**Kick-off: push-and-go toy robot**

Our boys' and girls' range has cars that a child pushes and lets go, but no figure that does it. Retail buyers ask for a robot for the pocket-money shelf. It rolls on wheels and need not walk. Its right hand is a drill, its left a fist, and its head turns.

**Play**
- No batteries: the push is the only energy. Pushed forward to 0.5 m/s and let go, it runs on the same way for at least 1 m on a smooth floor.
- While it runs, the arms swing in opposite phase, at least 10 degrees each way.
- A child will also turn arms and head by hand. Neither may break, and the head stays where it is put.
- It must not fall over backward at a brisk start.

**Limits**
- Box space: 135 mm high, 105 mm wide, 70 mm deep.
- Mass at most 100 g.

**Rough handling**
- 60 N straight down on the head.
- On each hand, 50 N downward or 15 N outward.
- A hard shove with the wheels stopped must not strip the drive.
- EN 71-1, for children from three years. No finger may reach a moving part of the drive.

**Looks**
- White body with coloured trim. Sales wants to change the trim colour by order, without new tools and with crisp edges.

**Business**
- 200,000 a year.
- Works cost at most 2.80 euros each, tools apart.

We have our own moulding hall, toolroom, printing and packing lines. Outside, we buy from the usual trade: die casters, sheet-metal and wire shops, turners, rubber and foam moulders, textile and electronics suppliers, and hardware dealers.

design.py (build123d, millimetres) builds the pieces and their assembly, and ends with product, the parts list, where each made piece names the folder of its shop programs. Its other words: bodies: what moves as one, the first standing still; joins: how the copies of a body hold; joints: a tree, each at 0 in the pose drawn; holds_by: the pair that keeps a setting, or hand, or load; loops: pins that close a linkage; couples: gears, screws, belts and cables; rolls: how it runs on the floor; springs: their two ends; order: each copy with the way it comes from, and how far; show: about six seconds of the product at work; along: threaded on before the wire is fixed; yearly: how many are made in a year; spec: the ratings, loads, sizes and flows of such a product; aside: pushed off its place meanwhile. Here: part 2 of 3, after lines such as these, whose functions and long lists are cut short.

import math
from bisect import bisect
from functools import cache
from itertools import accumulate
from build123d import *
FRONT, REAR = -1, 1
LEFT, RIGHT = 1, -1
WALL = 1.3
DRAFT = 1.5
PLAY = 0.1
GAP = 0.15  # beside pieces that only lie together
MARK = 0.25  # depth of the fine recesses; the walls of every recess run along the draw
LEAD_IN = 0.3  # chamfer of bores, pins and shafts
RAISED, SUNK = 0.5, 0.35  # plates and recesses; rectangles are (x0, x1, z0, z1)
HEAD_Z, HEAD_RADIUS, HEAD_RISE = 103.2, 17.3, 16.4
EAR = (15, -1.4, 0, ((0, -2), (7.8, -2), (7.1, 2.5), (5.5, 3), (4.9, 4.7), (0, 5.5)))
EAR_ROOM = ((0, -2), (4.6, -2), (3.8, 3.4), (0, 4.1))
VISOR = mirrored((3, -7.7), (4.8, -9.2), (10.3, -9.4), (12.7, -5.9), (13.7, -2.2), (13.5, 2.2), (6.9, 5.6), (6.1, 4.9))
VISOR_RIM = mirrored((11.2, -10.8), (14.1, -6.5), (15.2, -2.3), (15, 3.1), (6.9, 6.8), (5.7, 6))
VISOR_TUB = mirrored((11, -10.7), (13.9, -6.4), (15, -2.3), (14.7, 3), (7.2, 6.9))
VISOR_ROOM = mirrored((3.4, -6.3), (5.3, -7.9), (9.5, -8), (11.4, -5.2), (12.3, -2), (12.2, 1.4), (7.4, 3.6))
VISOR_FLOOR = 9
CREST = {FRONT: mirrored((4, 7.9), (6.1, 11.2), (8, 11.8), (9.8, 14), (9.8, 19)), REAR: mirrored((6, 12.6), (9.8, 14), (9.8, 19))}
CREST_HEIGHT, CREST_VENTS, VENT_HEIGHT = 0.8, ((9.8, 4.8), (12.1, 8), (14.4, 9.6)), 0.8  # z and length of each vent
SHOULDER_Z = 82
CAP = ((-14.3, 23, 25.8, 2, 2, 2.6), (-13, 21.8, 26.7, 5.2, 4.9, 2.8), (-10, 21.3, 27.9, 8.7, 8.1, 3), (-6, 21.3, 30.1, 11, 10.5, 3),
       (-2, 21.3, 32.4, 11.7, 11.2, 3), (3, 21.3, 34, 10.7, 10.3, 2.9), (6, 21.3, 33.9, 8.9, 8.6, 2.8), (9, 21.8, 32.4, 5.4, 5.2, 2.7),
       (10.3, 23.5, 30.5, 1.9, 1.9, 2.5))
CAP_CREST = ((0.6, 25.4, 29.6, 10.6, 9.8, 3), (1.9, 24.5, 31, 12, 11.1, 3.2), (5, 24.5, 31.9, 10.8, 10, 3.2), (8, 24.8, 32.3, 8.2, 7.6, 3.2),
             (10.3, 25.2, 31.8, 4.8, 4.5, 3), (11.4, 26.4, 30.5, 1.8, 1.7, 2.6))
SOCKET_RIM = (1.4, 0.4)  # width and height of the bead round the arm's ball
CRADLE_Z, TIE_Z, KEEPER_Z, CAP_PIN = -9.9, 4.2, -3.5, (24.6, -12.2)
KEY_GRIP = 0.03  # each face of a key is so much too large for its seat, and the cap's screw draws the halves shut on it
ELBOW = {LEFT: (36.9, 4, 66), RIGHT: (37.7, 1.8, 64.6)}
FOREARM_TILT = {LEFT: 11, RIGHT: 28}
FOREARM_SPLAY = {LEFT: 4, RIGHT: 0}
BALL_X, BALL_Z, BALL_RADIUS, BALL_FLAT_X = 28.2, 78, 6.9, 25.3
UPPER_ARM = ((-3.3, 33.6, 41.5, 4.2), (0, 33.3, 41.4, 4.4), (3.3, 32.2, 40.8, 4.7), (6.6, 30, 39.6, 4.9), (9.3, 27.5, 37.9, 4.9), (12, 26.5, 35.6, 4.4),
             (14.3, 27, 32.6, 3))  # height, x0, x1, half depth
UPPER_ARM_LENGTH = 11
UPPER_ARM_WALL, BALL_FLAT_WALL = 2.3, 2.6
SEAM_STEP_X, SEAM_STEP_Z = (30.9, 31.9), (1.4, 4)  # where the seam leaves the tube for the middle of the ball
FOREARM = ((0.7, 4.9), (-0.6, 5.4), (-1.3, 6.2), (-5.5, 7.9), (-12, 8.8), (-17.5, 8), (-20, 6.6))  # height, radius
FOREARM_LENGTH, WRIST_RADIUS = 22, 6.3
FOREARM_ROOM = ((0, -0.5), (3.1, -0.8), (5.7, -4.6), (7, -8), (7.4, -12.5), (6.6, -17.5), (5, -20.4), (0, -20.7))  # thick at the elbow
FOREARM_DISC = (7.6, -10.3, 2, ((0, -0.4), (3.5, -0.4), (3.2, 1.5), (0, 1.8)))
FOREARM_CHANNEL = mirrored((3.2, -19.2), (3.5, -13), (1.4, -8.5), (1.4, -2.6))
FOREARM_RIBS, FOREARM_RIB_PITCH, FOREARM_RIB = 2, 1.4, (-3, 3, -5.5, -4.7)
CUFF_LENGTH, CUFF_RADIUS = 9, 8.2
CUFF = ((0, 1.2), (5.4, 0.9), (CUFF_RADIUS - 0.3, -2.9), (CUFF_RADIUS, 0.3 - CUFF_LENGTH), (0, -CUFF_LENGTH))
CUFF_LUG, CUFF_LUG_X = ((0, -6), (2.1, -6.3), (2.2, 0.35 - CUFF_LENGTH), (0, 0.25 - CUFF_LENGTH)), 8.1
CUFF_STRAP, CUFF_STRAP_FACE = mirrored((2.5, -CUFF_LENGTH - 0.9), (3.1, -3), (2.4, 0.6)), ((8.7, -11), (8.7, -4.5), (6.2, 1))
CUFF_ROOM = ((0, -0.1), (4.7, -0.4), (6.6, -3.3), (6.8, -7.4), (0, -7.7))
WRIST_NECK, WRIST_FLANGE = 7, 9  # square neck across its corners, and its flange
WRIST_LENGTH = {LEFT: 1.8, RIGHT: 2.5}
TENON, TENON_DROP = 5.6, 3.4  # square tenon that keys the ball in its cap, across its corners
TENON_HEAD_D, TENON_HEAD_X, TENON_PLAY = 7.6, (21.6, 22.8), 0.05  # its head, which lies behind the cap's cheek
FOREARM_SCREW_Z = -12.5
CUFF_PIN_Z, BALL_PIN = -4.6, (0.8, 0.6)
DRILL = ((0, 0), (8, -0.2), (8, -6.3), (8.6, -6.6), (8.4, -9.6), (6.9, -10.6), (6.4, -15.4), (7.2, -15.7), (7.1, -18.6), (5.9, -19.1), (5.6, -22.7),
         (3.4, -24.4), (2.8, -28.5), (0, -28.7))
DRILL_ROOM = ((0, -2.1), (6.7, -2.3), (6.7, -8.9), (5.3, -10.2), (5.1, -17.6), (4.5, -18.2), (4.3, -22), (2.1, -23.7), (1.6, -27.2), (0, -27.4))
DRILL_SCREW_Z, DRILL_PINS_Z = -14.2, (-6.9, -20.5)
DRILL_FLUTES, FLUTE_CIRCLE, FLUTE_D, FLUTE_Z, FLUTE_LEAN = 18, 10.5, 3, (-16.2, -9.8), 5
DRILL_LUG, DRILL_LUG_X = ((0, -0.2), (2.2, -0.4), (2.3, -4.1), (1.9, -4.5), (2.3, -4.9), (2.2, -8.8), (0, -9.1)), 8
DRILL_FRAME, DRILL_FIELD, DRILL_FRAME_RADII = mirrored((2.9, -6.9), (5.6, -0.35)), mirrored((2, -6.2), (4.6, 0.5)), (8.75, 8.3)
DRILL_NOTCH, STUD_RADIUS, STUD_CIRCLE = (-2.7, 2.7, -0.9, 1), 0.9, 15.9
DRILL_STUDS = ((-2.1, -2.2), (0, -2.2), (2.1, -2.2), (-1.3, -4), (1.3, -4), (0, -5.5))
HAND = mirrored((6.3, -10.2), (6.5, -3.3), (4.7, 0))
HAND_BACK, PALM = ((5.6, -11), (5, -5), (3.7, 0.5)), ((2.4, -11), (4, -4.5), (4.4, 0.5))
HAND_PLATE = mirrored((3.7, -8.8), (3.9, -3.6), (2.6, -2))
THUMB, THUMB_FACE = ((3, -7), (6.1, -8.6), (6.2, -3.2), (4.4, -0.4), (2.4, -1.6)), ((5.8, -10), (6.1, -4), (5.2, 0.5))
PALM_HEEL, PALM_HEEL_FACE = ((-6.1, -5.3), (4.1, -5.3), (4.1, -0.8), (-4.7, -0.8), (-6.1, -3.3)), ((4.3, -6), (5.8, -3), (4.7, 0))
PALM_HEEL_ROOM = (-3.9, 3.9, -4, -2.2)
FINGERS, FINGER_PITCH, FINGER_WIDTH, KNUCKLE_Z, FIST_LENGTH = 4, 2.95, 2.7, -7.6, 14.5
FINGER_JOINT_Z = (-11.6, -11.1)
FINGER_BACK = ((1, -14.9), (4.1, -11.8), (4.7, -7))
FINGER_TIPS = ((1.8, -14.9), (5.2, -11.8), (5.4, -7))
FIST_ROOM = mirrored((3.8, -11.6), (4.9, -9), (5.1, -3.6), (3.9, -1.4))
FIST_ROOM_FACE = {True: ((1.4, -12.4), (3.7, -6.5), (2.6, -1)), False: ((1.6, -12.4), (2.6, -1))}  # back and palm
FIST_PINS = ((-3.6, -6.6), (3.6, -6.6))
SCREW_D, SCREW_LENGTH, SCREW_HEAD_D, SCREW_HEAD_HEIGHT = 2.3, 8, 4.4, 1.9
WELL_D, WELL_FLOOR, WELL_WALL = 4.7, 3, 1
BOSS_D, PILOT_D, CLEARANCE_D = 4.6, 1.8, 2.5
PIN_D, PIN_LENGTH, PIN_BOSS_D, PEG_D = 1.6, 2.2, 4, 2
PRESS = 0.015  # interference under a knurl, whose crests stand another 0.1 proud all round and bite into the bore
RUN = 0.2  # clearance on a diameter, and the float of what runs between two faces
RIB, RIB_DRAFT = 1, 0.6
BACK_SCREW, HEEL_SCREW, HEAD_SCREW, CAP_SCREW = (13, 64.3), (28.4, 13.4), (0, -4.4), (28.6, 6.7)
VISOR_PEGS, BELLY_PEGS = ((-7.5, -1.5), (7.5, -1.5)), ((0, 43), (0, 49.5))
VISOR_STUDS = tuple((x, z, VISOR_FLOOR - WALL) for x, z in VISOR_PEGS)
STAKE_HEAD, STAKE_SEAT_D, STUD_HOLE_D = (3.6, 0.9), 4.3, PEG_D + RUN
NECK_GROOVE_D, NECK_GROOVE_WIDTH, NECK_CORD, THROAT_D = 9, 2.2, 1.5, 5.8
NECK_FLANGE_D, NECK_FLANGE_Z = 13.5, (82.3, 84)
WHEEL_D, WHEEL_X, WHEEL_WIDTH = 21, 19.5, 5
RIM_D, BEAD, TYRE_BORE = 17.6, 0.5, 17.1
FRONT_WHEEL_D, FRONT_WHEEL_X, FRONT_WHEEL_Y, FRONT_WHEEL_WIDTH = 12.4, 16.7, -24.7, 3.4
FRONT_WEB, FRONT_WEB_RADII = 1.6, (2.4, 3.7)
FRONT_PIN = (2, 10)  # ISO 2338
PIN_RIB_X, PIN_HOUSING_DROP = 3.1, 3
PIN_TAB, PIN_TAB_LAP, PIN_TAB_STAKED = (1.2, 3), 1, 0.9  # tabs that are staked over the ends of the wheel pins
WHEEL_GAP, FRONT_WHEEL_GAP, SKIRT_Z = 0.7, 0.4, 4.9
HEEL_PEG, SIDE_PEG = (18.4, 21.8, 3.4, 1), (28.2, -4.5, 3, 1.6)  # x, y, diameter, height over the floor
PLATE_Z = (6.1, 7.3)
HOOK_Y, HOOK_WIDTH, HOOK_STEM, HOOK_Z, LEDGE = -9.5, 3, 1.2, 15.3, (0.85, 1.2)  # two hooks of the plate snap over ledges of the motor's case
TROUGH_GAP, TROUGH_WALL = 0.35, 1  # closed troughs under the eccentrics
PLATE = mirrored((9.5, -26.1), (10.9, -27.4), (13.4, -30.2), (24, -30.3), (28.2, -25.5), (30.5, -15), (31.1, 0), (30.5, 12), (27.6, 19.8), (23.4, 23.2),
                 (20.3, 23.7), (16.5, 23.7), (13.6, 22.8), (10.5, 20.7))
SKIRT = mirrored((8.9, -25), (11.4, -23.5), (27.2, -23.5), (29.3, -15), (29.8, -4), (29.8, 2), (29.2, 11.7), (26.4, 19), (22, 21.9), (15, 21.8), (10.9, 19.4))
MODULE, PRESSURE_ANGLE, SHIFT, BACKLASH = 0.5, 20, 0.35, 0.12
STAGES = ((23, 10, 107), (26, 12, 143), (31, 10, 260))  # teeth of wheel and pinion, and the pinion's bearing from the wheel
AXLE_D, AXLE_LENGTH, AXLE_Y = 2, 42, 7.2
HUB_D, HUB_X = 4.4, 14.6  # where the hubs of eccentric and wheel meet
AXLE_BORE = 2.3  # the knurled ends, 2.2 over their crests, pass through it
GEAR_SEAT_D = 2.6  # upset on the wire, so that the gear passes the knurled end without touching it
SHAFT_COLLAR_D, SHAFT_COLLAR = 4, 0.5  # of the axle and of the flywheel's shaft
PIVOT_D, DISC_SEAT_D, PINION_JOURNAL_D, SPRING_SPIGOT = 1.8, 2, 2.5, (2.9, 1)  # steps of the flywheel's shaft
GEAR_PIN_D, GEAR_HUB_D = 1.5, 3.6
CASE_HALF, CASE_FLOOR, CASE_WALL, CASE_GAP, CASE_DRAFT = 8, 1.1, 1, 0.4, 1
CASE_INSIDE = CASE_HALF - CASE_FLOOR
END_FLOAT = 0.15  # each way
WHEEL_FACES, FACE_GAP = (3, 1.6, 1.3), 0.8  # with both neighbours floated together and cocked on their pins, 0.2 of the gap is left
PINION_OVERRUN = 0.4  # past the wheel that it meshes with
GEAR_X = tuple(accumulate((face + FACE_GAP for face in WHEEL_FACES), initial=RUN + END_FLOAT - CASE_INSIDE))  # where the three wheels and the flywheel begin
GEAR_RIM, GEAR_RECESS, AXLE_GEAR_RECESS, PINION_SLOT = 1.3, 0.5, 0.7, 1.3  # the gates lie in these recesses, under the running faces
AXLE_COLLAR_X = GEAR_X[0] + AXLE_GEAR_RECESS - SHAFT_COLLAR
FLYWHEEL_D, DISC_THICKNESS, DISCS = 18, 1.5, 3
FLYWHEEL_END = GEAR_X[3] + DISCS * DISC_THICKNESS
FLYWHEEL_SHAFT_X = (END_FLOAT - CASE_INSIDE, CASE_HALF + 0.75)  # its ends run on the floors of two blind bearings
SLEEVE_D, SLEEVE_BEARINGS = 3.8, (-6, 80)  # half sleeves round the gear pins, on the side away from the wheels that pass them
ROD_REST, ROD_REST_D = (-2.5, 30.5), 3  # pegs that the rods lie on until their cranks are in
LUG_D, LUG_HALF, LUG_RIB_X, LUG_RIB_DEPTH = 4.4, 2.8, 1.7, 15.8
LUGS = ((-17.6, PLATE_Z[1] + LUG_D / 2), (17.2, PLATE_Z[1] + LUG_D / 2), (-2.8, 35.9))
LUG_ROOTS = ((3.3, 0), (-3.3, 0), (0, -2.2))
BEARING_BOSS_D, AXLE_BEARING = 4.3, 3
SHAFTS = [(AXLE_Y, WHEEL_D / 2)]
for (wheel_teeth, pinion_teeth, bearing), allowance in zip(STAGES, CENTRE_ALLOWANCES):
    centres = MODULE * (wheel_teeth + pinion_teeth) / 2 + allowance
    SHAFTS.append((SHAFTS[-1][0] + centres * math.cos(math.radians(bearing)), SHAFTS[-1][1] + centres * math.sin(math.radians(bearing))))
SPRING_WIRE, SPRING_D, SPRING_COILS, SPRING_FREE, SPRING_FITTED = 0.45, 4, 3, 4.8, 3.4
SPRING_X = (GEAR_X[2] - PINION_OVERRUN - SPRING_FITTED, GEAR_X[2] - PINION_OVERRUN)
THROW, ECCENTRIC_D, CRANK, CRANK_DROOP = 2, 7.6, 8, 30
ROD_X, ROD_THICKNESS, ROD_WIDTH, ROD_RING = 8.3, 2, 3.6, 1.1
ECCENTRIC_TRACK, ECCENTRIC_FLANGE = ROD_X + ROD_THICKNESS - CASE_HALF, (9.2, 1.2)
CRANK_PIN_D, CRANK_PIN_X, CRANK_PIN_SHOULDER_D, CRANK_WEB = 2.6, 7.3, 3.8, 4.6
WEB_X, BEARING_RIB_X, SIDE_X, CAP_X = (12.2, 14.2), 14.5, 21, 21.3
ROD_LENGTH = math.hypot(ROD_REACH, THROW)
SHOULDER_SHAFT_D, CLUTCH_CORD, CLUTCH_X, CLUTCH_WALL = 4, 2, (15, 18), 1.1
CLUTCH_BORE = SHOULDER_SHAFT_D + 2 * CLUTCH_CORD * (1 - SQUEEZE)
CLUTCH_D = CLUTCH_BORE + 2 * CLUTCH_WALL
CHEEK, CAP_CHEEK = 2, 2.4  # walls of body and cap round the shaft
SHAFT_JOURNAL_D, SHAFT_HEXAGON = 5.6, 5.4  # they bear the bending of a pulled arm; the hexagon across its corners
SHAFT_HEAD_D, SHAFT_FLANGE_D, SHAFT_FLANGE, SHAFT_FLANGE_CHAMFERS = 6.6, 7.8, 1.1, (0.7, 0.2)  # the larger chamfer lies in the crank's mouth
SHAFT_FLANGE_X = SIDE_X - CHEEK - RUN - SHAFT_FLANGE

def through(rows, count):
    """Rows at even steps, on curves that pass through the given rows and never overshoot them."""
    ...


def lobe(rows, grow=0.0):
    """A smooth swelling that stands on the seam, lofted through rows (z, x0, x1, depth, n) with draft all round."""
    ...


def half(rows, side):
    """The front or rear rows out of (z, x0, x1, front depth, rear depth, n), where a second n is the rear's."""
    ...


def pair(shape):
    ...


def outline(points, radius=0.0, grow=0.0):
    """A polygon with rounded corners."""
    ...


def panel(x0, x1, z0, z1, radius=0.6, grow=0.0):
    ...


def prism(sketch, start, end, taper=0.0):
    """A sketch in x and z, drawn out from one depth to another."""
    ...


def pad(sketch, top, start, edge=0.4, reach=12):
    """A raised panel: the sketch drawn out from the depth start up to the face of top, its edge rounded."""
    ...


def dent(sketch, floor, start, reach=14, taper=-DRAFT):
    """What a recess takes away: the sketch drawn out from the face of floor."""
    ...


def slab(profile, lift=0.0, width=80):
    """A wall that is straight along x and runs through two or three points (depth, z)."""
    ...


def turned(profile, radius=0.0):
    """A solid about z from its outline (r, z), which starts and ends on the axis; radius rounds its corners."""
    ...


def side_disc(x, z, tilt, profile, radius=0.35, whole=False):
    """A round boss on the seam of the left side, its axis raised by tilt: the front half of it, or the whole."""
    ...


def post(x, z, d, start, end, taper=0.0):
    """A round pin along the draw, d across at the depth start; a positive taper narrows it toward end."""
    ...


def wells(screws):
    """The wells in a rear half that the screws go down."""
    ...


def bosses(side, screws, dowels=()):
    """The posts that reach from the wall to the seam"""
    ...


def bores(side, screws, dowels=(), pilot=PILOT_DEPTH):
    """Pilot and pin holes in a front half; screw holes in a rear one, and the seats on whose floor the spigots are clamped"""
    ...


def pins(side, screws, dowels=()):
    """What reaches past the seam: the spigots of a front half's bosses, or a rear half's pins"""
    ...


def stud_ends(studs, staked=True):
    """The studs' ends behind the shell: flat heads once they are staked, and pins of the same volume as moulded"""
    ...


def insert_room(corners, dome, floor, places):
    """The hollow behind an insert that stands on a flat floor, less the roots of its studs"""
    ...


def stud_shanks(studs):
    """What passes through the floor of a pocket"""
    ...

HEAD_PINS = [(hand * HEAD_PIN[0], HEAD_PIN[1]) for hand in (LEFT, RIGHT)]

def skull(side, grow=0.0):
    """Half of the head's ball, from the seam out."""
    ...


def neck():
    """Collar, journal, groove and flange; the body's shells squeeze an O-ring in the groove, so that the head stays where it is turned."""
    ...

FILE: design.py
@cache
def head_skin(side):
    crest = pad(outline(CREST[side], 0.8), skull(side, CREST_HEIGHT), 0, 0, 20)
    with BuildPart() as skin:
        add([skull(side), crest, *pair(side_disc(*EAR, 0.5)), neck()])
        if side == FRONT:
            add(pad(outline(VISOR_RIM, 0.8), skull(side, 0.4), 4, 0, 16))
            floor = skull(side, CREST_HEIGHT - MARK)
            vents = [dent(panel(-length / 2, length / 2, z, z + VENT_HEIGHT, 0.35), floor, 5, 12) for z, length in CREST_VENTS]
            add([*vents, prism(outline(VISOR, 0.4), VISOR_FLOOR, 20, -RIB_DRAFT)], mode=Mode.SUBTRACT)
        else:
            add(wells([HEAD_SCREW]), mode=Mode.SUBTRACT)
    return skin.part


@cache
def head_room(side):
    """The hollow of half the head, its ears and its neck"""
    low, bore = NECK_FLANGE_Z[0] - HEAD_Z, THROAT_D / 2
    throat = turned(((0, low - 0.8), (bore, low - 0.6), (bore, -13), (0, -12))).split(Plane.XZ)
    with BuildPart() as room:
        add([skull(side, -WALL), *pair(side_disc(*EAR[:3], EAR_ROOM, 0)), throat])
        standing, holes = bosses(side, [HEAD_SCREW], HEAD_PINS), bores(side, [HEAD_SCREW], HEAD_PINS)
        if side == FRONT:
            standing.append(prism(outline(VISOR_TUB, 0.8), VISOR_FLOOR - WALL, 20, -RIB_DRAFT))
            holes += [post(x, z, STUD_HOLE_D, seat - 1, VISOR_FLOOR + 0.4) for x, z, seat in VISOR_STUDS]
        add(standing, mode=Mode.SUBTRACT)
        add(holes)
    return room.part


def head_pins(side):
    return pins(side, [HEAD_SCREW], HEAD_PINS)


def make_head_front():
    with BuildPart() as shell:
        add(head_skin(FRONT))
        add(head_room(FRONT), mode=Mode.SUBTRACT)
        add(head_pins(FRONT))
    return shell.part


def make_head_rear():
    with BuildPart() as shell:
        add(head_skin(REAR))
        add(head_room(REAR), mode=Mode.SUBTRACT)
        add(head_pins(REAR))
    return shell.part


def visor_skin():
    with BuildPart() as skin:
        add(prism(outline(VISOR, 0.4, -GAP), VISOR_FLOOR, 20, RIB_DRAFT))
        add(skull(FRONT, 0.1), mode=Mode.INTERSECT)
    return skin.part


def visor_room():
    return insert_room(VISOR_ROOM, skull(FRONT, 0.1 - WALL), VISOR_FLOOR, VISOR_PEGS)


def make_visor():
    with BuildPart() as shell:
        add(visor_skin())
        add(visor_room(), mode=Mode.SUBTRACT)
        add([*stud_shanks(VISOR_STUDS), *stud_ends(VISOR_STUDS)])
    return shell.part


# ---------------------------------------------------------------- shoulder caps
def handed(shape, hand):
    """A shape that is drawn for the left side, mirrored for the right."""
    return shape if hand == LEFT else shape.mirror(Plane.YZ)


def cap_skin(hand, side):
    width, height = SOCKET_RIM
    rim = shoulder_ball((BALL_X, 0, BALL_Z - SHOULDER_Z), FRONT, width) & lobe(half(CAP, side), height)
    with BuildPart() as skin:
        add([lobe(half(CAP, side)), lobe(half(CAP_CREST, side)), rim])
        if side == REAR:
            add(wells([CAP_SCREW]), mode=Mode.SUBTRACT)
    return handed(skin.part, -hand * side)


def cap_seats(hand, side):
    """The pocket for the head of the arm's tenon, and the Vs that clamp the tenon and the hexagon of the shoulder shaft"""
    grip = KEY_GRIP * math.sqrt(2)
    centre, reach = ball_centre(hand) - Vector(0, 0, TENON_DROP), TENON / 2 - grip
    points = [(elbow(hand) * Location(centre + step)).position for step in ((0, 0, 0), (0, 0, reach), (0, side * reach, 0), (0, 0, -reach))]
    middle, *vee = [(-side * p.Y, p.Z - SHOULDER_Z) for p in points]
    start = Plane.YZ.offset(SIDE_X)
    with BuildPart() as keys:
        with BuildSketch(start):
            add(outline((*vee, (4, vee[2][1]), (4, vee[0][1]))))
            RegularPolygon(SHAFT_HEXAGON / 2 - KEY_GRIP / math.cos(math.radians(30)), 6)
        extrude(amount=BALL_FLAT_X + 1 - SIDE_X)
        with BuildSketch(start):
            SlotCenterPoint((4, middle[1]), middle, TENON_HEAD_D + 2 * GAP)
        extrude(amount=TENON_HEAD_X[1] + TENON_PLAY - SIDE_X)
        split(bisect_by=Plane.XZ)
    return keys.part


def cap_room(hand, side):
    """The hollow of half a cap. Its cheek, tied to the boss, bears the shaft; lower down it is thick enough to fill the neck of the tenon.
    The ball lies between a cradle below and a saddle rib above, and a stay backs the top of its flat, so that the tenon is pulled and not bent"""
    x, z = CAP_SCREW
    reach = BOSS_D / 2 if side == FRONT else WELL_D / 2 + WELL_WALL
    with BuildPart() as room:
        add(lobe(half(CAP, side), -WALL))
        cheek, keeper, cradle = (SIDE_X, CAP_X + CAP_CHEEK, -16, 12), (SIDE_X, BALL_FLAT_X - PLAY, -16, KEEPER_Z), (SIDE_X, 32, -16, CRADLE_Z)
        saddle, tie = (x - WALL / 2, x + WALL / 2, CRADLE_Z - 1, z), (SIDE_X, x, TIE_Z, TIE_Z + WALL)
        add([prism(panel(*sides, 0), -1, 14, -RIB_DRAFT) for sides in (cheek, cradle, saddle, tie)], mode=Mode.SUBTRACT)
        add(prism(panel(x - reach, x + (reach + 0.1 if side == FRONT else 9), z - reach, z + 9, reach), -1, 14, -RIB_DRAFT), mode=Mode.SUBTRACT)
        add(shoulder_ball((BALL_X, 0, BALL_Z - SHOULDER_Z), FRONT, PLAY, 2 * RUN).split(Plane.XZ))
        stay = prism(panel(SIDE_X, BALL_FLAT_X, -WALL, 0, 0), SHAFT_HEAD_D / 2 + RUN, 14, -RIB_DRAFT)
        add([prism(panel(*keeper, 0), -1, 14, -RIB_DRAFT), stay], mode=Mode.SUBTRACT)
        add([cap_seats(hand, side), *bores(side, [CAP_SCREW], [CAP_PIN])])
    return handed(room.part, -hand * side)


def cap_pins(hand, side):
    return [handed(pin, -hand * side) for pin in pins(side, [CAP_SCREW], [CAP_PIN])]


def make_left_cap_front():
    with BuildPart() as shell:
        add(cap_skin(LEFT, FRONT))
        add(cap_room(LEFT, FRONT), mode=Mode.SUBTRACT)
        add(cap_pins(LEFT, FRONT))
    return shell.part


def make_left_cap_rear():
    with BuildPart() as shell:
        add(cap_skin(LEFT, REAR))
        add(cap_room(LEFT, REAR), mode=Mode.SUBTRACT)
        add(cap_pins(LEFT, REAR))
    return shell.part


def make_right_cap_front():
    with BuildPart() as shell:
        add(cap_skin(RIGHT, FRONT))
        add(cap_room(RIGHT, FRONT), mode=Mode.SUBTRACT)
        add(cap_pins(RIGHT, FRONT))
    return shell.part


def make_right_cap_rear():
    with BuildPart() as shell:
        add(cap_skin(RIGHT, REAR))
        add(cap_room(RIGHT, REAR), mode=Mode.SUBTRACT)
        add(cap_pins(RIGHT, REAR))
    return shell.part


# ---------------------------------------------------------------- arms
def elbow(hand):
    """Where an arm's own frame lies, drawn as a left arm."""
    return Location(ELBOW[hand], (-FOREARM_TILT[hand], 0, 0))


def ball_centre(hand):
    return (elbow(hand).inverse() * Location((BALL_X, 0, BALL_Z))).position


def splay(hand):
    return Location((0, 0, 0), (0, -FOREARM_SPLAY[hand], 0))


def upper_arm(hand, side, wall=0.0):
    """The bent tube from the elbow to the ball, from one side to well past its seam; with wall, its hollow, which leaves the elbow solid."""
    ball, x, ovals = ball_centre(hand), ELBOW[hand][0], []
    for height, x0, x1, depth in through(UPPER_ARM[2:-1] if wall else UPPER_ARM, 10):
        share = height / UPPER_ARM_LENGTH
        lean = min(max(share, 0), 1)
        centre = Vector((x0 + x1) / 2 - x, ball.Y * lean, ball.Z * share)
        across, along = (x1 - x0) / 2 - (1 + 0.2 * lean) * wall, side * (depth - 1.2 * wall)
        points = [centre + (across * math.sin(k * math.pi / 8), along * math.cos(k * math.pi / 8), 0) for k in range(-6, 7)]
        ovals.append(Face(Wire([Edge.make_spline(points, parameters=list(range(13))), Edge.make_line(points[-1], points[0])])))
    with BuildPart() as tube:
        loft(ovals)
    return tube.part


def shoulder_ball(centre, side, grow=0.0, grow_flat=0.0):
    """The root of an arm: a ball with a flat toward the body, which has draft for the half on side."""
    flat = Vector(centre) + (BALL_FLAT_X - BALL_X - grow_flat, 0, 0)
    with BuildPart() as ball:
        with Locations(Location(centre, (0, 90, 0)) * Rotation(0, 0, 90)):
            Sphere(BALL_RADIUS + grow)
        split(bisect_by=Plane(flat, z_dir=(1, -side * math.tan(math.radians(1)), 0)))
    return ball.part


def barrel(grow=0.0):
    """The left forearm."""
    (top, top_r), (low, low_r) = FOREARM[0], FOREARM[-1]
    with BuildPart() as solid:
        with BuildSketch(Plane.YZ):
            with BuildLine():
                Spline(*((r + grow, z) for z, r in FOREARM[2:]))
                Polyline((low_r + grow, low), (WRIST_RADIUS + grow, low - 0.3), (WRIST_RADIUS + grow, 0.3 - FOREARM_LENGTH - grow),
                         (0, -FOREARM_LENGTH - grow), (0, top + 0.3 + grow), *((r + grow, z + grow * (k == 0)) for k, (z, r) in enumerate(FOREARM[:3])))
            make_face()
        revolve(axis=Axis.Z)
    return solid.part


def forearm_skin(side):
    """The left forearm with its side discs; it has a channel in front and two ribs behind."""
    with BuildPart() as skin:
        add(barrel())
        add(pair(side_disc(*FOREARM_DISC, whole=True)))
        if side == FRONT:
            add(dent(outline(FOREARM_CHANNEL, 0.5), barrel(-SUNK), 4, 7), mode=Mode.SUBTRACT)
        else:
            add([pad(Pos(0, k * FOREARM_RIB_PITCH) * panel(*FOREARM_RIB, 0.3), barrel(MARK), 4, 0, 7) for k in range(FOREARM_RIBS)])
    return skin.part.rotate(Axis.Z, 0 if side == FRONT else 180)


def cuff_skin(side):
    """The right cuff with its side lugs; in front it has a strap, whose foot keys the drill."""
    with BuildPart() as skin:
        add(turned(CUFF, 0.5))
        add(pair(turned(CUFF_LUG, 0.5).moved(Location((CUFF_LUG_X, 0, 0)))))
        add(wrist(RIGHT).moved(Location((0, 0, -CUFF_LENGTH), (0, 180, 0))))
        if side == FRONT:
            add(pad(outline(CUFF_STRAP, 0.5), slab(CUFF_STRAP_FACE), 0, 0, 10))
    return skin.part.rotate(Axis.Z, 0 if side == FRONT else 180)


def arm_side(hand, side):
    """All that lies on one side of an arm's seam, which steps forward from the forearm to the ball."""
    ball, x = ball_centre(hand), ELBOW[hand][0]
    with BuildPart() as space:
        for at, start, end in ((0, *SEAM_STEP_Z), (SEAM_STEP_X[0], *SEAM_STEP_Z), (SEAM_STEP_X[1], 0, ball.Z), (80, 0, ball.Z)):
            with BuildSketch(Plane.YZ.offset(at - x)):
                add(outline(((0, -60), (0, start), (ball.Y, end), (ball.Y, 50), (50 * side, 50), (50 * side, -60))))
        loft(ruled=True)
    return space.part


def wrist(hand, grow=0.0):
    """The square neck and the flange that hold a hand, rising from z = 0; with grow, the neck's seat"""
    length = WRIST_LENGTH[hand]
    with BuildPart() as stub:
        with BuildSketch(Plane.XY.offset(-0.9)):
            RegularPolygon(WRIST_NECK / 2 + grow, 4)
        extrude(amount=length + 1.3)
        if not grow:
            add(turned(((0, length - 0.15), (WRIST_FLANGE / 2, length), (WRIST_FLANGE / 2, length + 1.1), (0, length + 1.25))))
    return stub.part


def tenon(hand):
    """The square neck by which the cap turns the arm, and the head that keeps the arm from being pulled out"""
    ball, (start, end) = ball_centre(hand), TENON_HEAD_X
    face = Plane((start - ELBOW[hand][0], ball.Y, ball.Z - TENON_DROP), x_dir=(0, 1, 0), z_dir=(1, 0, 0))
    with BuildPart() as key:
        with BuildSketch(face):
            Circle(TENON_HEAD_D / 2)
        extrude(amount=end - start)
        chamfer(key.edges().filter_by(GeomType.CIRCLE), LEAD_IN)
        with BuildSketch(face):
            RegularPolygon(TENON / 2, 4)
        extrude(amount=BALL_FLAT_X + 0.5 - start)
    return key.part


def arm_fasteners(hand, side, feature):
    """Bosses, bores or pins of an arm: a pin in the ball, and a screw in the forearm or a second pin in the cuff."""
    ball = ball_centre(hand)
    low = feature(side, [(0, FOREARM_SCREW_Z)]) if hand == LEFT else feature(side, [], [(0, CUFF_PIN_Z)])
    placed = [(s, splay(hand)) for s in low] + [(s, Location(ball)) for s in feature(side, [], [BALL_PIN])]
    return [(s if side == FRONT else s.mirror(Plane.XZ)).moved(place) for s, place in placed]


@cache
def arm_skin(hand, side):
    with BuildPart() as skin:
        add((forearm_skin(side) if hand == LEFT else cuff_skin(side)).moved(splay(hand)))
        add([upper_arm(hand, side), shoulder_ball(ball_centre(hand), side), tenon(hand)])
        add(arm_side(hand, side), mode=Mode.INTERSECT)
        if (hand, side) == (LEFT, REAR):
            add([s.mirror(Plane.XZ).moved(splay(hand)) for s in wells([(0, FOREARM_SCREW_Z)])], mode=Mode.SUBTRACT)
    return handed(skin.part, hand)

@cache
def arm_room(hand, side):
    """The hollow of half an arm"""
    if hand == LEFT:
        low = [turned(FOREARM_ROOM), wrist(hand, GAP).moved(Location((0, 0, -FOREARM_LENGTH + 0.4)))]
    else:
        low = [turned(CUFF_ROOM)]
    with BuildPart() as room:
        add([*(s.moved(splay(hand)) for s in low), upper_arm(hand, side, UPPER_ARM_WALL), shoulder_ball(ball_centre(hand), side, -WALL, -BALL_FLAT_WALL)])
        add(arm_side(hand, side), mode=Mode.INTERSECT)
        add(arm_fasteners(hand, side, bosses), mode=Mode.SUBTRACT)
        if holes := arm_fasteners(hand, side, bores):
            add(holes)
    return handed(room.part, hand)


def arm_pins(hand, side):
    return [handed(pin, hand) for pin in arm_fasteners(hand, side, pins)]


def make_left_arm_front():
    with BuildPart() as shell:
        add(arm_skin(LEFT, FRONT))
        add(arm_room(LEFT, FRONT), mode=Mode.SUBTRACT)
        add(arm_pins(LEFT, FRONT))
    return shell.part


def make_left_arm_rear():
    with BuildPart() as shell:
        add(arm_skin(LEFT, REAR))
        add(arm_room(LEFT, REAR), mode=Mode.SUBTRACT)
        add(arm_pins(LEFT, REAR))
    return shell.part


def make_right_arm_front():
    with BuildPart() as shell:
        add(arm_skin(RIGHT, FRONT))
        add(arm_room(RIGHT, FRONT), mode=Mode.SUBTRACT)
    return shell.part


def make_right_arm_rear():
    with BuildPart() as shell:
        add(arm_skin(RIGHT, REAR))
        add(arm_room(RIGHT, REAR), mode=Mode.SUBTRACT)
        add(arm_pins(RIGHT, REAR))
    return shell.part


# ---------------------------------------------------------------- hands
def flutes():
    """The ribs round half the drill's waist. Each runs back toward the seam with draft, so that none hooks the cavity."""
    low, high = FLUTE_Z
    with BuildPart() as ribs:
        for k in range(DRILL_FLUTES // 2 + 1):
            way = Vector(1, 0).rotate(Axis.Z, -360 * k / DRILL_FLUTES)
            foot, back = way * FLUTE_CIRCLE / 2, Vector(0, 1).rotate(Axis.Z, -math.copysign(DRAFT, way.X))
            with BuildSketch(Plane.XY.offset(low)):
                SlotCenterPoint(foot + back, foot, FLUTE_D)
            extrude(amount=high - low, dir=way * math.tan(math.radians(FLUTE_LEAN)) + (0, 0, 1))
    return ribs.part


@cache
def drill_skin(side):
    with BuildPart() as skin:
        add([turned(DRILL, 0.25), flutes()])
        add(pair(turned(DRILL_LUG, 0.25).moved(Location((DRILL_LUG_X, 0, 0)))))
        if side == FRONT:
            sleeve = [turned(((0, 1), (r, 1), (r, -8), (0, -8))) for r in DRILL_FRAME_RADII]
            add(pad(outline(DRILL_FRAME, 0.3), sleeve[0], 5, 0, 5))
            add(dent(outline(DRILL_FIELD, 0.3), sleeve[1], 5, 5), mode=Mode.SUBTRACT)
            for x, z in DRILL_STUDS:
                with Locations((x, -math.sqrt((STUD_CIRCLE / 2) ** 2 - x ** 2), z)):
                    Sphere(STUD_RADIUS)
            add(prism(panel(*DRILL_NOTCH, 0), -1, 10, -RIB_DRAFT), mode=Mode.SUBTRACT)
        else:
            add(wells([(0, DRILL_SCREW_Z)]), mode=Mode.SUBTRACT)
        split(bisect_by=Plane.XZ)
    return skin.part


DRILL_FASTENERS = [(0, DRILL_SCREW_Z)], [(0, z) for z in DRILL_PINS_Z]


def drill_room(side):
    """The hollow of half the drill, with the seat of the wrist"""
    with BuildPart() as room:
        add([turned(DRILL_ROOM), wrist(RIGHT, GAP).moved(Location((0, 0, -0.4), (0, 180, 0)))])
        split(bisect_by=Plane.XZ)
        add(bosses(side, *DRILL_FASTENERS), mode=Mode.SUBTRACT)
        add(bores(side, *DRILL_FASTENERS))
    return room.part


def make_drill_front():
    with BuildPart() as shell:
        add(drill_skin(FRONT))
        add(drill_room(FRONT), mode=Mode.SUBTRACT)
        add(pins(FRONT, *DRILL_FASTENERS))
    return shell.part


def make_drill_rear():
    with BuildPart() as shell:
        add(drill_skin(REAR))
        add(drill_room(REAR), mode=Mode.SUBTRACT)
        add(pins(REAR, *DRILL_FASTENERS))
    return shell.part


@cache
def fist_skin(outer):
    """The back of the hand, or its palm with heel and thumb; each with its half of the four fingers."""
    curl = FINGER_BACK if outer else FINGER_TIPS
    finger = pad(panel(-FINGER_WIDTH / 2, FINGER_WIDTH / 2, -FIST_LENGTH, KNUCKLE_Z, 0.9), slab(curl), 0, 0.5, 8)
    finger -= dent(panel(-FINGER_WIDTH, FINGER_WIDTH, *FINGER_JOINT_Z, 0), slab(curl, -MARK), 2, 5)
    with BuildPart() as skin:
        add(pad(panel(-5.2, 5.2, 0.6 - FIST_LENGTH, -8, 0.6), slab(curl, -0.7), 0, 0, 8))
        with GridLocations(FINGER_PITCH, 0, FINGERS, 1):
            add(finger)
        add(wrist(LEFT).split(Plane.XZ))
        if outer:
            add(pad(outline(HAND, 0.9), slab(HAND_BACK), 0, 0.6, 8))
            add(pad(outline(HAND_PLATE, 0.7), slab(HAND_BACK, RAISED), 3.4, 0.3, 4))
        else:
            add(pad(outline(HAND, 0.9), slab(PALM), 0, 0.5, 8))
            add(pad(outline(THUMB, 0.9), slab(THUMB_FACE), 1, 0.5, 8))
            add(pad(outline(PALM_HEEL, 0.8), slab(PALM_HEEL_FACE), 2, 0.4, 8))
    return skin.part


def fist_room(outer):
    """The hollow of half the fist"""
    side = FRONT if outer else REAR
    with BuildPart() as room:
        add(pad(outline(FIST_ROOM, 0.6), slab(FIST_ROOM_FACE[outer]), 0, 0, 6))
        if not outer:
            add(prism(panel(*PALM_HEEL_ROOM, 0.4), 1, 4.2, DRAFT))
        add(bosses(side, [], FIST_PINS), mode=Mode.SUBTRACT)
        if outer:
            add(bores(side, [], FIST_PINS))
    return room.part


def make_fist_back():
    with BuildPart() as shell:
        add(fist_skin(True))
        add(fist_room(True), mode=Mode.SUBTRACT)
    return shell.part


def make_fist_palm():
    with BuildPart() as shell:
        add(fist_skin(False))
        add(fist_room(False), mode=Mode.SUBTRACT)
        add(pins(REAR, [], FIST_PINS))
    return shell.part


# ---------------------------------------------------------------- floor plate and wheels
def mouth(piece, end):
    """The rim of the bore in a piece's lowest (0) or highest (-1) face."""
    return piece.faces().sort_by(Axis.Z)[end].inner_wires().sort_by(SortBy.LENGTH)[0].edges()


def led_hole(d, depth=None):
    """A hole with a lead-in at its mouth."""
    CounterSinkHole(d / 2, d / 2 + LEAD_IN, depth, 90)


def wheel_pin_seats():
    """Open to the top; ribs of the front shell take the wheels' load"""
    pin_d, pin_length = FRONT_PIN
    with BuildPart() as seats:
        with BuildSketch(Plane.XY.offset((FRONT_WHEEL_D - pin_d - GAP) / 2)):
            with Locations((0, FRONT_WHEEL_Y)), GridLocations(2 * FRONT_WHEEL_X, 0, 2, 1):
                Rectangle(pin_length + 2 * GAP, pin_d + GAP)
        extrude(amount=2 * pin_d, taper=-CASE_DRAFT)
        fillet(seats.edges().filter_by(Axis.X).group_by(Axis.Z)[0], pin_d / 2)
    return seats.part


def wheel_pin_tabs(staked=True):
    """A tab at each end of both seats: upright as moulded, and staked flat over the pin"""
    (thickness, width), root = PIN_TAB, FRONT_PIN[1] / 2 + RUN
    flat = thickness + RUN + PIN_TAB_LAP
    length, height = (flat, PIN_TAB_STAKED) if staked else (thickness, PIN_TAB_STAKED * flat / thickness)
    with BuildPart() as tabs:
        with BuildSketch(Plane.XY.offset(PLATE_Z[1])):
            with Locations((0, FRONT_WHEEL_Y)), GridLocations(2 * FRONT_WHEEL_X, 0, 2, 1), GridLocations(2 * (root + thickness) - length, 0, 2, 1):
                Rectangle(length, width)
        extrude(amount=height, taper=RIB_DRAFT)
    return tabs.part


def troughs(wall=0.0):
    """The room that both eccentrics and their rings sweep under the plate's top; with wall, the outside of their troughs"""
    radius = THROW + (ECCENTRIC_D + RUN) / 2 + ROD_RING + TROUGH_GAP + wall
    start, end = CASE_HALF + (GAP if wall else 0), CASE_HALF + RUN + ECCENTRIC_TRACK + ECCENTRIC_FLANGE[1] + RUN + TROUGH_GAP + wall
    with BuildPart() as trough:
        add(turned(((0, start - 0.15), (radius, start), (radius, end), (0, end + 0.15))).moved(on_shaft(0, SHAFTS[0])))
        split(bisect_by=Plane.XY.offset(PLATE_Z[1]), keep=Keep.BOTTOM)
    return pair(trough.part)


def hooks():
    """They stand on the plate beside the motor and snap over its ledges"""
    low, tip, stem = PLATE_Z[0], CASE_HALF + GAP, CASE_HALF + LEDGE[0] + GAP
    profile = ((tip, low), (tip, HOOK_Z + 0.4), (stem + 0.1, HOOK_Z + 2), (stem + HOOK_STEM - 0.1, HOOK_Z + 2), (stem + HOOK_STEM + 0.1, low))
    with BuildPart() as hook:
        add(prism(outline(profile), -HOOK_Y - HOOK_WIDTH, -HOOK_Y + HOOK_WIDTH))
        with BuildSketch(Plane((stem, HOOK_Y, low))):
            Rectangle(2 * HOOK_WIDTH, HOOK_WIDTH)
        extrude(amount=HOOK_Z, taper=RIB_DRAFT, mode=Mode.INTERSECT)
    return pair(hook.part)


def hook_windows():
    """The way of the steel that forms the barbs from below"""
    with BuildPart() as window:
        with BuildSketch(Plane((0, HOOK_Y, PLATE_Z[0]))):
            Rectangle(2 * (CASE_HALF + LEDGE[0] + GAP + 0.1), HOOK_WIDTH + 2 * RUN)
        extrude(amount=HOOK_Z - PLATE_Z[0], taper=RIB_DRAFT)
    return window.part


def make_floor_plate():
    """Lies on the lip of both shells and snaps to the motor; only the wheels and the motor's closed case reach through it"""
    low, top = PLATE_Z
    pin_d, pin_length = FRONT_PIN
    pin_z = FRONT_WHEEL_D / 2
    motor = (case_outline() & panel(-40, 40, 0, top, 0)).bounding_box()
    with BuildPart() as plate:
        with BuildSketch(Plane.XY.offset(low)):
            add(outline(PLATE, 0.8))
        extrude(amount=top - low)
        chamfer(plate.edges().group_by(Axis.Z)[0], LEAD_IN)
        # Skirt that locates it in the window
        with BuildSketch(Plane.XY.offset(low)):
            add(outline(SKIRT))
            add(outline(SKIRT, 0, -RIB), mode=Mode.SUBTRACT)
        extrude(amount=SKIRT_Z - low)
        for hand in (LEFT, RIGHT):
            # Housing of the front wheel's pin, and the pegs that catch a tip
            with BuildSketch(Plane.XY.offset(low)):
                with Locations((hand * FRONT_WHEEL_X, FRONT_WHEEL_Y)):
                    Rectangle(pin_length + 2 * (GAP + RIB), pin_d + GAP + 2 * RIB)
            housing = extrude(amount=pin_z - PIN_HOUSING_DROP - low, taper=DRAFT, mode=Mode.PRIVATE)
            add(housing.fillet(1.9, housing.edges().filter_by(Axis.X).group_by(Axis.Z)[0]))
            for x, y, d, height in (HEEL_PEG, SIDE_PEG):
                with BuildSketch(Plane((hand * x, y, low), z_dir=(0, 0, -1))):
                    Circle(d / 2)
                extrude(amount=low - height, taper=DRAFT)
                fillet(plate.edges(Select.LAST).sort_by(Axis.Z)[0], 0.4)
        add([*troughs(TROUGH_WALL), *hooks()])
        add([wheel_pin_seats(), *troughs(), hook_windows()], mode=Mode.SUBTRACT)
        with BuildSketch(Plane.XY.offset(top)):
            with Locations((0, motor.center().X)):
                Rectangle(2 * (CASE_HALF + GAP), motor.size.X + 2 * GAP)
            with Locations((0, AXLE_Y)), GridLocations(2 * WHEEL_X, 0, 2, 1):
                RectangleRounded(WHEEL_WIDTH + 2 * WHEEL_GAP, WHEEL_D + 2 * RUN, 0.6)
            with Locations((0, FRONT_WHEEL_Y - 1)), GridLocations(2 * FRONT_WHEEL_X, 0, 2, 1):
                Rectangle(FRONT_WHEEL_WIDTH + 2 * FRONT_WHEEL_GAP, FRONT_WHEEL_D + 3)
        extrude(amount=-top, taper=-CASE_DRAFT, mode=Mode.SUBTRACT)
        add(wheel_pin_tabs())
    return plate.part


def make_front_wheel():
    radius, side, bore = FRONT_WHEEL_D / 2, FRONT_WHEEL_WIDTH / 2, (FRONT_PIN[0] + RUN) / 2
    with BuildPart() as wheel:
        with BuildSketch(Plane.XZ):
            with BuildLine():
                # Hub, thin web and rounded tread
                Polyline((bore, 0), (bore, side + 0.2 - LEAD_IN), (bore + LEAD_IN, side + 0.2), (2.2, side + 0.2),
                         *((r, FRONT_WEB / 2) for r in FRONT_WEB_RADII), (4, side), (radius - side, side))
                RadiusArc((radius - side, side), (radius, 0), side)
                mirror(about=Plane.XZ)
            make_face()
        revolve(axis=Axis.Z)
    return wheel.part


def make_drive_wheel():
    """A rim with a bead for the tyre; the blind hub covers the axle's end, and stops on it when it has pushed the eccentric home"""
    rim, side = RIM_D / 2, WHEEL_WIDTH / 2
    with BuildPart() as wheel:
        add(turned(((0, side), (2.2, side), (2.3, 0.65), (rim - 1.35, 0.65), (rim - 1.25, side), (rim - 0.3, side), (rim, side - 0.3), (rim, 0.7), (rim + BEAD, 0.4),
                    (rim + BEAD, -0.4), (rim, -0.7), (rim, 0.3 - side), (rim - 0.3, -side), (rim - 1.25, -side), (rim - 1.35, -0.65), (2.3, -0.65),
                    (2.2, HUB_X - WHEEL_X), (0, HUB_X - WHEEL_X))))
        with BuildSketch(Plane.XY.offset(HUB_X - WHEEL_X)):
            Circle((AXLE_D - PRESS) / 2)
        extrude(amount=AXLE_LENGTH / 2 - HUB_X, mode=Mode.SUBTRACT)
        chamfer(mouth(wheel, 0), LEAD_IN)
    return wheel.part


def make_tyre():
    """As moulded: stretched over the rim and its bead it is 0.4 larger outside"""
    rim, side, groove = TYRE_BORE / 2, WHEEL_WIDTH / 2, TYRE_BORE / 2 + BEAD
    with BuildPart() as tyre:
        with BuildSketch(Plane.XZ) as profile:
            add(outline(((rim, side), (rim, 0.75), (groove, 0.42), (groove, -0.42), (rim, -0.75), (rim, -side), (WHEEL_D / 2, -side), (WHEEL_D / 2, side))))
            fillet(profile.vertices().group_by(Axis.X)[-1], 0.7)
        revolve(axis=Axis.Z)
    return tyre.part


# ---------------------------------------------------------------- flywheel motor, all of it
def tip_radius(teeth, shift):
    return MODULE * (teeth / 2 + shift + (0.85 if shift > 0 else 1))


def gear_outline(teeth, shift):
    """Involute teeth with rounded roots; the first stands on +x."""
    pitch, angle = MODULE * teeth / 2, math.radians(PRESSURE_ANGLE)
    base, root, tip = pitch * math.cos(angle), pitch + MODULE * (shift - 1.25), tip_radius(teeth, shift)
    thickness = MODULE * (math.pi / 2 + 2 * shift * math.tan(angle)) - BACKLASH / 2

    def flank(r):
        roll = math.acos(min(base / r, 1))
        return thickness / (2 * pitch) + math.tan(angle) - angle - math.tan(roll) + roll

    def at(r, a):
        return r * math.cos(a), r * math.sin(a)

    radii, step = [root + 0.1 + (tip - root - 0.1) * k / 5 for k in range(6)], 2 * math.pi / teeth
    with BuildSketch() as sketch:
        with BuildLine():
            for a in (k * step for k in range(teeth)):
                Spline(*(at(r, a - flank(r)) for r in radii))
                ThreePointArc(at(tip, a - flank(tip)), at(tip, a), at(tip, a + flank(tip)))
                Spline(*(at(r, a + flank(r)) for r in radii))
                ThreePointArc(at(radii[0], a + flank(radii[0])), at(root, a + step / 2), at(radii[0], a + step - flank(radii[0])))
        make_face()
    return sketch.sketch


def web_radii(stage):
    """From the hub of a wheel to its rim."""
    return HUB_D / 2, MODULE * (STAGES[stage][0] / 2 - SHIFT - 1.25) - GEAR_RIM


def web_recess(stage):
    """The recess between hub and rim of a compound gear."""
    with BuildPart() as recess:
        with BuildSketch(Plane.XY.offset(WHEEL_FACES[stage])):
            Circle(web_radii(stage)[1])
            Circle(web_radii(stage)[0], mode=Mode.SUBTRACT)
        extrude(amount=-GEAR_RECESS)
    return recess.part


def axle_gear_recess():
    with BuildPart() as recess:
        Cylinder(web_radii(0)[1], AXLE_GEAR_RECESS, align=(Align.CENTER, Align.CENTER, Align.MIN))
    return recess.part


def make_axle_gear():
    """The floor of its recess stops on the axle's collar."""
    with BuildPart() as gear:
        extrude(gear_outline(STAGES[0][0], -SHIFT), WHEEL_FACES[0])
        add(axle_gear_recess(), mode=Mode.SUBTRACT)
        with Locations(Plane.XY.offset(AXLE_GEAR_RECESS).reverse()):
            led_hole(GEAR_SEAT_D - PRESS)
    return gear.part


def make_first_gear():
    """Wheel and pinion; it runs between a boss and a half sleeve of the case."""
    with BuildPart() as gear:
        extrude(gear_outline(STAGES[1][0], -SHIFT), WHEEL_FACES[1])
        extrude(gear_outline(STAGES[0][1], SHIFT), GEAR_X[0] - GEAR_X[1])
        add(web_recess(1), mode=Mode.SUBTRACT)
        Hole((GEAR_PIN_D + RUN) / 2)
        chamfer(mouth(gear, 0), LEAD_IN)
    return gear.part


def make_second_gear():
    """Wheel, pinion, and a long hub that keeps it square on its pin."""
    with BuildPart() as gear:
        extrude(gear_outline(STAGES[2][0], -SHIFT), WHEEL_FACES[2])
        extrude(gear_outline(STAGES[1][1], SHIFT), GEAR_X[1] - GEAR_X[2] - PINION_OVERRUN)
        with BuildSketch(Plane.XY.offset(GEAR_X[0] - GEAR_X[2])):
            Circle(GEAR_HUB_D / 2)
        extrude(amount=GEAR_X[2] - GEAR_X[0], taper=-CASE_DRAFT)
        add(web_recess(2), mode=Mode.SUBTRACT)
        Hole((GEAR_PIN_D + RUN) / 2)
        chamfer(mouth(gear, 0), LEAD_IN)
    return gear.part


def make_flywheel_pinion():
    """Free on its shaft; the face with the slot drives the flywheel by friction."""
    with BuildPart() as gear:
        extrude(gear_outline(STAGES[2][1], SHIFT), SPRING_X[1] - GEAR_X[3])
        Hole((PINION_JOURNAL_D + GAP) / 2)
        chamfer(mouth(gear, 0), LEAD_IN)
        with BuildSketch():
            Rectangle(FLYWHEEL_D, PINION_SLOT)
        extrude(amount=-GEAR_RECESS, mode=Mode.SUBTRACT)
    return gear.part


def make_clutch_spring():
    """Compression spring with closed ends, at its fitted length."""
    with BuildPart() as spring:
        with BuildSketch():
            Circle(SPRING_D / 2)
            Circle(SPRING_D / 2 - SPRING_WIRE, mode=Mode.SUBTRACT)
        extrude(amount=SPRING_FITTED)
    return spring.part


def make_flywheel_disc():
    with BuildPart() as disc:
        with BuildSketch():
            Circle(FLYWHEEL_D / 2)
            Circle((DISC_SEAT_D - PRESS) / 2, mode=Mode.SUBTRACT)
        extrude(amount=DISC_THICKNESS)
    return disc.part


def wire_profile(d, start, end, *upset):
    """The outline (r, z) of a length of wire with chamfered ends, and what is upset on it."""
    r = d / 2
    return (0, start), (r - LEAD_IN, start), (r, start + LEAD_IN), *upset, (r, end - LEAD_IN), (r - LEAD_IN, end), (0, end)


def axle_profile():
    wire, collar, seat = AXLE_D / 2, SHAFT_COLLAR_D / 2, GEAR_SEAT_D / 2
    shoulder, end = AXLE_COLLAR_X + SHAFT_COLLAR, GEAR_X[0] + WHEEL_FACES[0]
    return wire_profile(AXLE_D, -AXLE_LENGTH / 2, AXLE_LENGTH / 2,
                        (wire, AXLE_COLLAR_X), (collar, AXLE_COLLAR_X), (collar, shoulder), (seat, shoulder), (seat, end), (wire, end + LEAD_IN))


def flywheel_shaft_profile():
    pivot, collar, spigot, journal, seat = (d / 2 for d in (PIVOT_D, SHAFT_COLLAR_D, SPRING_SPIGOT[0], PINION_JOURNAL_D, DISC_SEAT_D))
    shoulder, step = SPRING_X[0], SPRING_X[0] + SPRING_SPIGOT[1]
    return wire_profile(PIVOT_D, *FLYWHEEL_SHAFT_X,
                        (pivot, shoulder - SHAFT_COLLAR), (collar, shoulder - SHAFT_COLLAR), (collar, shoulder), (spigot, shoulder), (spigot, step),
                        (journal, step + LEAD_IN), (journal, GEAR_X[3]), (seat, GEAR_X[3]), (seat, FLYWHEEL_END), (pivot, FLYWHEEL_END + LEAD_IN))


def make_drive_axle():
    """2 mm wire with a collar and a seat for the gear; knurled there and under eccentrics and wheels, and hardened to bear a child that leans on the toy."""
    with BuildPart() as axle:
        add(turned(axle_profile()))
    return axle.part


def make_flywheel_shaft():
    """Collar for the spring, journal for the pinion, and a knurled seat on whose shoulder the discs stop; hardened, so that the knurl bites all three."""
    with BuildPart() as shaft:
        add(turned(flywheel_shaft_profile()))
    return shaft.part


def make_gear_pin():
    """1.5 mm wire, knurled at the end that the case grips; it is pressed through until it stops on the anvil, flush with the outside."""
    with BuildPart() as pin:
        add(turned(wire_profile(GEAR_PIN_D, -CASE_HALF, CASE_HALF)))
    return pin.part


def case_outline(grow=0.0):
    """A band drawn round the three wheels and the flywheel."""
    radii = [r + CASE_GAP + CASE_WALL + grow for r in (*(tip_radius(stage[0], -SHIFT) for stage in STAGES), FLYWHEEL_D / 2)]
    touch = []
    for k in range(4):
        (a, ra), (b, rb) = ((Vector(SHAFTS[i % 4]), radii[i % 4]) for i in (k, k + 1))
        way = Vector(1, 0).rotate(Axis.Z, math.degrees(math.atan2((b - a).Y, (b - a).X) - math.acos((ra - rb) / (b - a).length)))
        touch.append((a + way * ra, b + way * rb))
    with BuildSketch() as sketch:
        with BuildLine():
            for k in range(4):
                Line(*touch[k])
                RadiusArc(touch[k - 1][1], touch[k][0], -radii[k])
        make_face()
    return sketch.sketch


def case_cup(way):
    """Half the case, with its three lugs, the ledge for the floor plate's hook and the rod's rest; way is the side of the seam that it lies on."""
    with BuildPart() as cup:
        extrude(case_outline(), CASE_HALF, dir=(0, 0, way), taper=CASE_DRAFT)
        with BuildSketch():
            for lug, root in zip(LUGS, LUG_ROOTS):
                SlotCenterPoint(Vector(lug) + root, lug, LUG_D)
        extrude(amount=way * LUG_HALF)
        with BuildSketch(Plane.XY.offset(way * CASE_HALF)):
            with Locations((HOOK_Y, HOOK_Z - PLAY)):
                Rectangle(HOOK_WIDTH, LEDGE[1], align=(Align.CENTER, Align.MAX))
        extrude(amount=way * LEDGE[0])
        with BuildSketch(Plane.XY.offset(way * CASE_HALF)):
            with Locations(ROD_REST):
                Circle(ROD_REST_D / 2)
        extrude(amount=ECCENTRIC_TRACK, dir=(0, 0, way), taper=CASE_DRAFT)
        extrude(case_outline(-CASE_WALL), CASE_INSIDE, dir=(0, 0, way), taper=CASE_DRAFT, mode=Mode.SUBTRACT)
    return cup.part


def spacer(y, z, d, root, end):
    """A boss on the floor of a case half, from x = root to x = end."""
    height = abs(root - end)
    return Solid.make_cone(d / 2, d / 2 + height * math.tan(math.radians(CASE_DRAFT)), height, Plane((y, z, end), z_dir=(0, 0, root - end)))


def make_case_gear_side():
    """Its bosses take the thrust of the axle's collar and of both gears; the flywheel's shaft ends on the floor of a blind bearing."""
    hubs, flywheel = GEAR_X[0] - END_FLOAT, SPRING_X[0] - SHAFT_COLLAR - CASE_GAP
    seats = ((BEARING_BOSS_D, AXLE_COLLAR_X - END_FLOAT, AXLE_BORE, None), (GEAR_HUB_D, hubs, GEAR_PIN_D - PRESS, None),
             (GEAR_HUB_D, hubs, GEAR_PIN_D - PRESS, None), (BEARING_BOSS_D, flywheel, PIVOT_D + RUN, flywheel + CASE_INSIDE))
    with BuildPart() as case:
        add(case_cup(-1))
        for shaft, (d, end, bore, depth) in zip(SHAFTS, seats):
            add(spacer(*shaft, d, -CASE_INSIDE, end))
            with Locations((*shaft, end)):
                led_hole(bore, depth)
        with Locations(*LUGS):
            led_hole(STUD_HOLE_D)
    return case.part


def case_stud_ends(staked=True):
    return [end.rotate(Axis.X, -90) for end in stud_ends([(y, z, -LUG_HALF) for y, z in LUGS], staked)]


def make_case_flywheel_side():
    """Half sleeves lead the pins in and keep the two compound gears in their planes; three studs are staked behind the other half's lugs."""
    ends = (CASE_HALF - AXLE_BEARING, *(GEAR_X[k] + WHEEL_FACES[k] + END_FLOAT for k in (1, 2)), CASE_INSIDE)
    floor = FLYWHEEL_SHAFT_X[1] + END_FLOAT
    holes = ((AXLE_BORE, None), (GEAR_PIN_D + GAP, None), (GEAR_PIN_D + GAP, None), (PIVOT_D + RUN, floor - CASE_INSIDE))
    with BuildPart() as case:
        add(case_cup(1))
        add([spacer(*SHAFTS[0], BEARING_BOSS_D, CASE_INSIDE, ends[0]), spacer(*SHAFTS[3], BEARING_BOSS_D, CASE_HALF, floor + CASE_FLOOR)])
        for k, bearing in zip((1, 2), SLEEVE_BEARINGS):
            with BuildSketch(Location((*SHAFTS[k], ends[k]), (0, 0, bearing))):
                Circle(SLEEVE_D / 2)
                split(bisect_by=Plane.YZ)
            extrude(amount=CASE_INSIDE - ends[k], taper=-RIB_DRAFT)
        for shaft, end, hole in zip(SHAFTS, ends, holes):
            with Locations(Plane((*shaft, end), z_dir=(0, 0, -1))):
                led_hole(*hole)
        with BuildSketch():
            with Locations(*LUGS):
                Circle(PEG_D / 2)
        extrude(amount=-LUG_HALF)
        add(case_stud_ends())
    return case.part


# ---------------------------------------------------------------- arm drive, all of it
def make_eccentric():
    """Its face bears on the case and locates the axle; its flange keeps the rod on, and clocks it in the nest of the press."""
    track, (flange_d, flange) = ECCENTRIC_TRACK, ECCENTRIC_FLANGE
    with BuildPart() as eccentric:
        with Locations((THROW, 0)):
            Cylinder(ECCENTRIC_D / 2, track, align=(Align.CENTER, Align.CENTER, Align.MIN))
        with Locations((THROW, 0, track)):
            Cylinder(flange_d / 2, flange, align=(Align.CENTER, Align.CENTER, Align.MIN))
        with BuildSketch(Plane.XY.offset(track + flange)):
            Circle(HUB_D / 2)
        extrude(amount=HUB_X - CASE_HALF - RUN - track - flange, taper=1)
        with BuildSketch():
            with Locations((THROW + 1.5, 0)):
                SlotOverall(4, 2.4, rotation=90)
        extrude(amount=track, taper=1, mode=Mode.SUBTRACT)
        Hole((AXLE_D - PRESS) / 2)
        chamfer([*mouth(eccentric, 0), *eccentric.faces().sort_by(Axis.Z)[0].outer_wire().edges()], LEAD_IN)
    return eccentric.part


def make_push_rod():
    """Ring on the eccentric, eye on the crank."""
    with BuildPart() as rod:
        with BuildSketch():
            Rectangle(ROD_LENGTH, ROD_WIDTH, align=(Align.MIN, Align.CENTER))
            for place, d in (((0, 0), ECCENTRIC_D + RUN), ((ROD_LENGTH, 0), CRANK_PIN_D + RUN)):
                with Locations(place):
                    Circle(d / 2 + ROD_RING)
                    Circle(d / 2, mode=Mode.SUBTRACT)
        extrude(amount=ROD_THICKNESS)
    return rod.part


def make_shoulder_crank():
    """Pin, web, and a cup that runs in the body's ribs and grips the O-ring on the shoulder shaft."""
    shoulder = ROD_X + ROD_THICKNESS + 2 * GAP
    with BuildPart() as crank:
        with BuildSketch(Plane.XY.offset(WEB_X[0])):
            Circle(CLUTCH_D / 2)
            SlotCenterPoint((CRANK / 2, 0), (CRANK, 0), CRANK_WEB)
        extrude(amount=WEB_X[1] - WEB_X[0])
        with BuildSketch(Plane.XY.offset(WEB_X[1])):
            Circle(CLUTCH_D / 2)
        extrude(amount=CLUTCH_X[1] - WEB_X[1], taper=RIB_DRAFT)
        for d, start, end in ((CRANK_PIN_SHOULDER_D, WEB_X[0], shoulder), (CRANK_PIN_D, shoulder, CRANK_PIN_X)):
            with BuildSketch(Plane.XY.offset(start)):
                with Locations((CRANK, 0)):
                    Circle(d / 2)
            extrude(amount=end - start)
        chamfer(crank.edges().group_by(Axis.Z)[0], 0.4)
        with Locations((0, 0, CLUTCH_X[1])):
            CounterBoreHole((SHOULDER_SHAFT_D + RUN) / 2, CLUTCH_BORE / 2, CLUTCH_X[1] - CLUTCH_X[0])
        chamfer(mouth(crank, -1), 0.4)
    return crank.part


def make_shoulder_shaft():
    """Spigot for the O-ring, collar, journal, and the hexagon and head that the cap closes over; die-cast in zinc to bear a pulled arm."""
    key, head = SIDE_X + RUN, CAP_X + CAP_CHEEK + PLAY
    with BuildPart() as shaft:
        for d, end in ((SHOULDER_SHAFT_D, WEB_X[0] + 2 * RUN), (SHAFT_JOURNAL_D, key)):
            with BuildSketch(Plane.XY.offset(SHAFT_FLANGE_X)):
                Circle(d / 2)
            extrude(amount=end - SHAFT_FLANGE_X)
        chamfer(shaft.edges().group_by(Axis.Z)[0], 0.4)
        with BuildSketch(Plane.XY.offset(key)):
            RegularPolygon(SHAFT_HEXAGON / 2, 6)
        extrude(amount=head - key)
        for x, d, chamfers in ((SHAFT_FLANGE_X, SHAFT_FLANGE_D, SHAFT_FLANGE_CHAMFERS), (head, SHAFT_HEAD_D, (LEAD_IN, LEAD_IN))):
            with BuildSketch(Plane.XY.offset(x)):
                Circle(d / 2)
            extrude(amount=SHAFT_FLANGE)
            for end, size in zip((0, -1), chamfers):
                chamfer(shaft.edges().filter_by(GeomType.CIRCLE).filter_by(lambda e: math.isclose(e.radius, d / 2)).sort_by(Axis.Z)[end], size)
    return shaft.part


# ---------------------------------------------------------------- bought
def make_screw():
    """Pan-head tapping screw 2.3 x 8 with a cross recess."""
    with BuildPart() as screw:
        add(turned(((0, -SCREW_LENGTH), (0.25, -SCREW_LENGTH), (SCREW_D / 2, 1.8 - SCREW_LENGTH), (SCREW_D / 2, 0), (SCREW_HEAD_D / 2, 0),
                    (SCREW_HEAD_D / 2, 1.1), (1.45, SCREW_HEAD_HEIGHT), (0, SCREW_HEAD_HEIGHT))))
        with BuildSketch(Plane.XY.offset(SCREW_HEAD_HEIGHT)):
            Rectangle(2.3, 0.5)
            Rectangle(0.5, 2.3)
        extrude(amount=-1, mode=Mode.SUBTRACT)
    return screw.part


def make_wheel_pin():
    """Parallel pin ISO 2338."""
    d, length = FRONT_PIN
    with BuildPart() as pin:
        Cylinder(d / 2, length, align=(Align.CENTER, Align.CENTER, Align.MIN))
        chamfer(pin.edges().filter_by(GeomType.CIRCLE), 0.15)
    return pin.part


def make_clutch_ring():
    """O-ring 4 x 2, NBR 70."""
    with BuildPart() as ring:
        Torus((SHOULDER_SHAFT_D + CLUTCH_CORD) / 2, CLUTCH_CORD / 2)
    return ring.part


def make_neck_ring():
    """O-ring 9 x 1.5, NBR 70."""
    with BuildPart() as ring:
        Torus((NECK_GROOVE_D + NECK_CORD) / 2, NECK_CORD / 2)
    return ring.part


# ---------------------------------------------------------------- places
TURNED = Rotation(0, 0, 180)
HEAD = Location((0, 0, HEAD_Z))
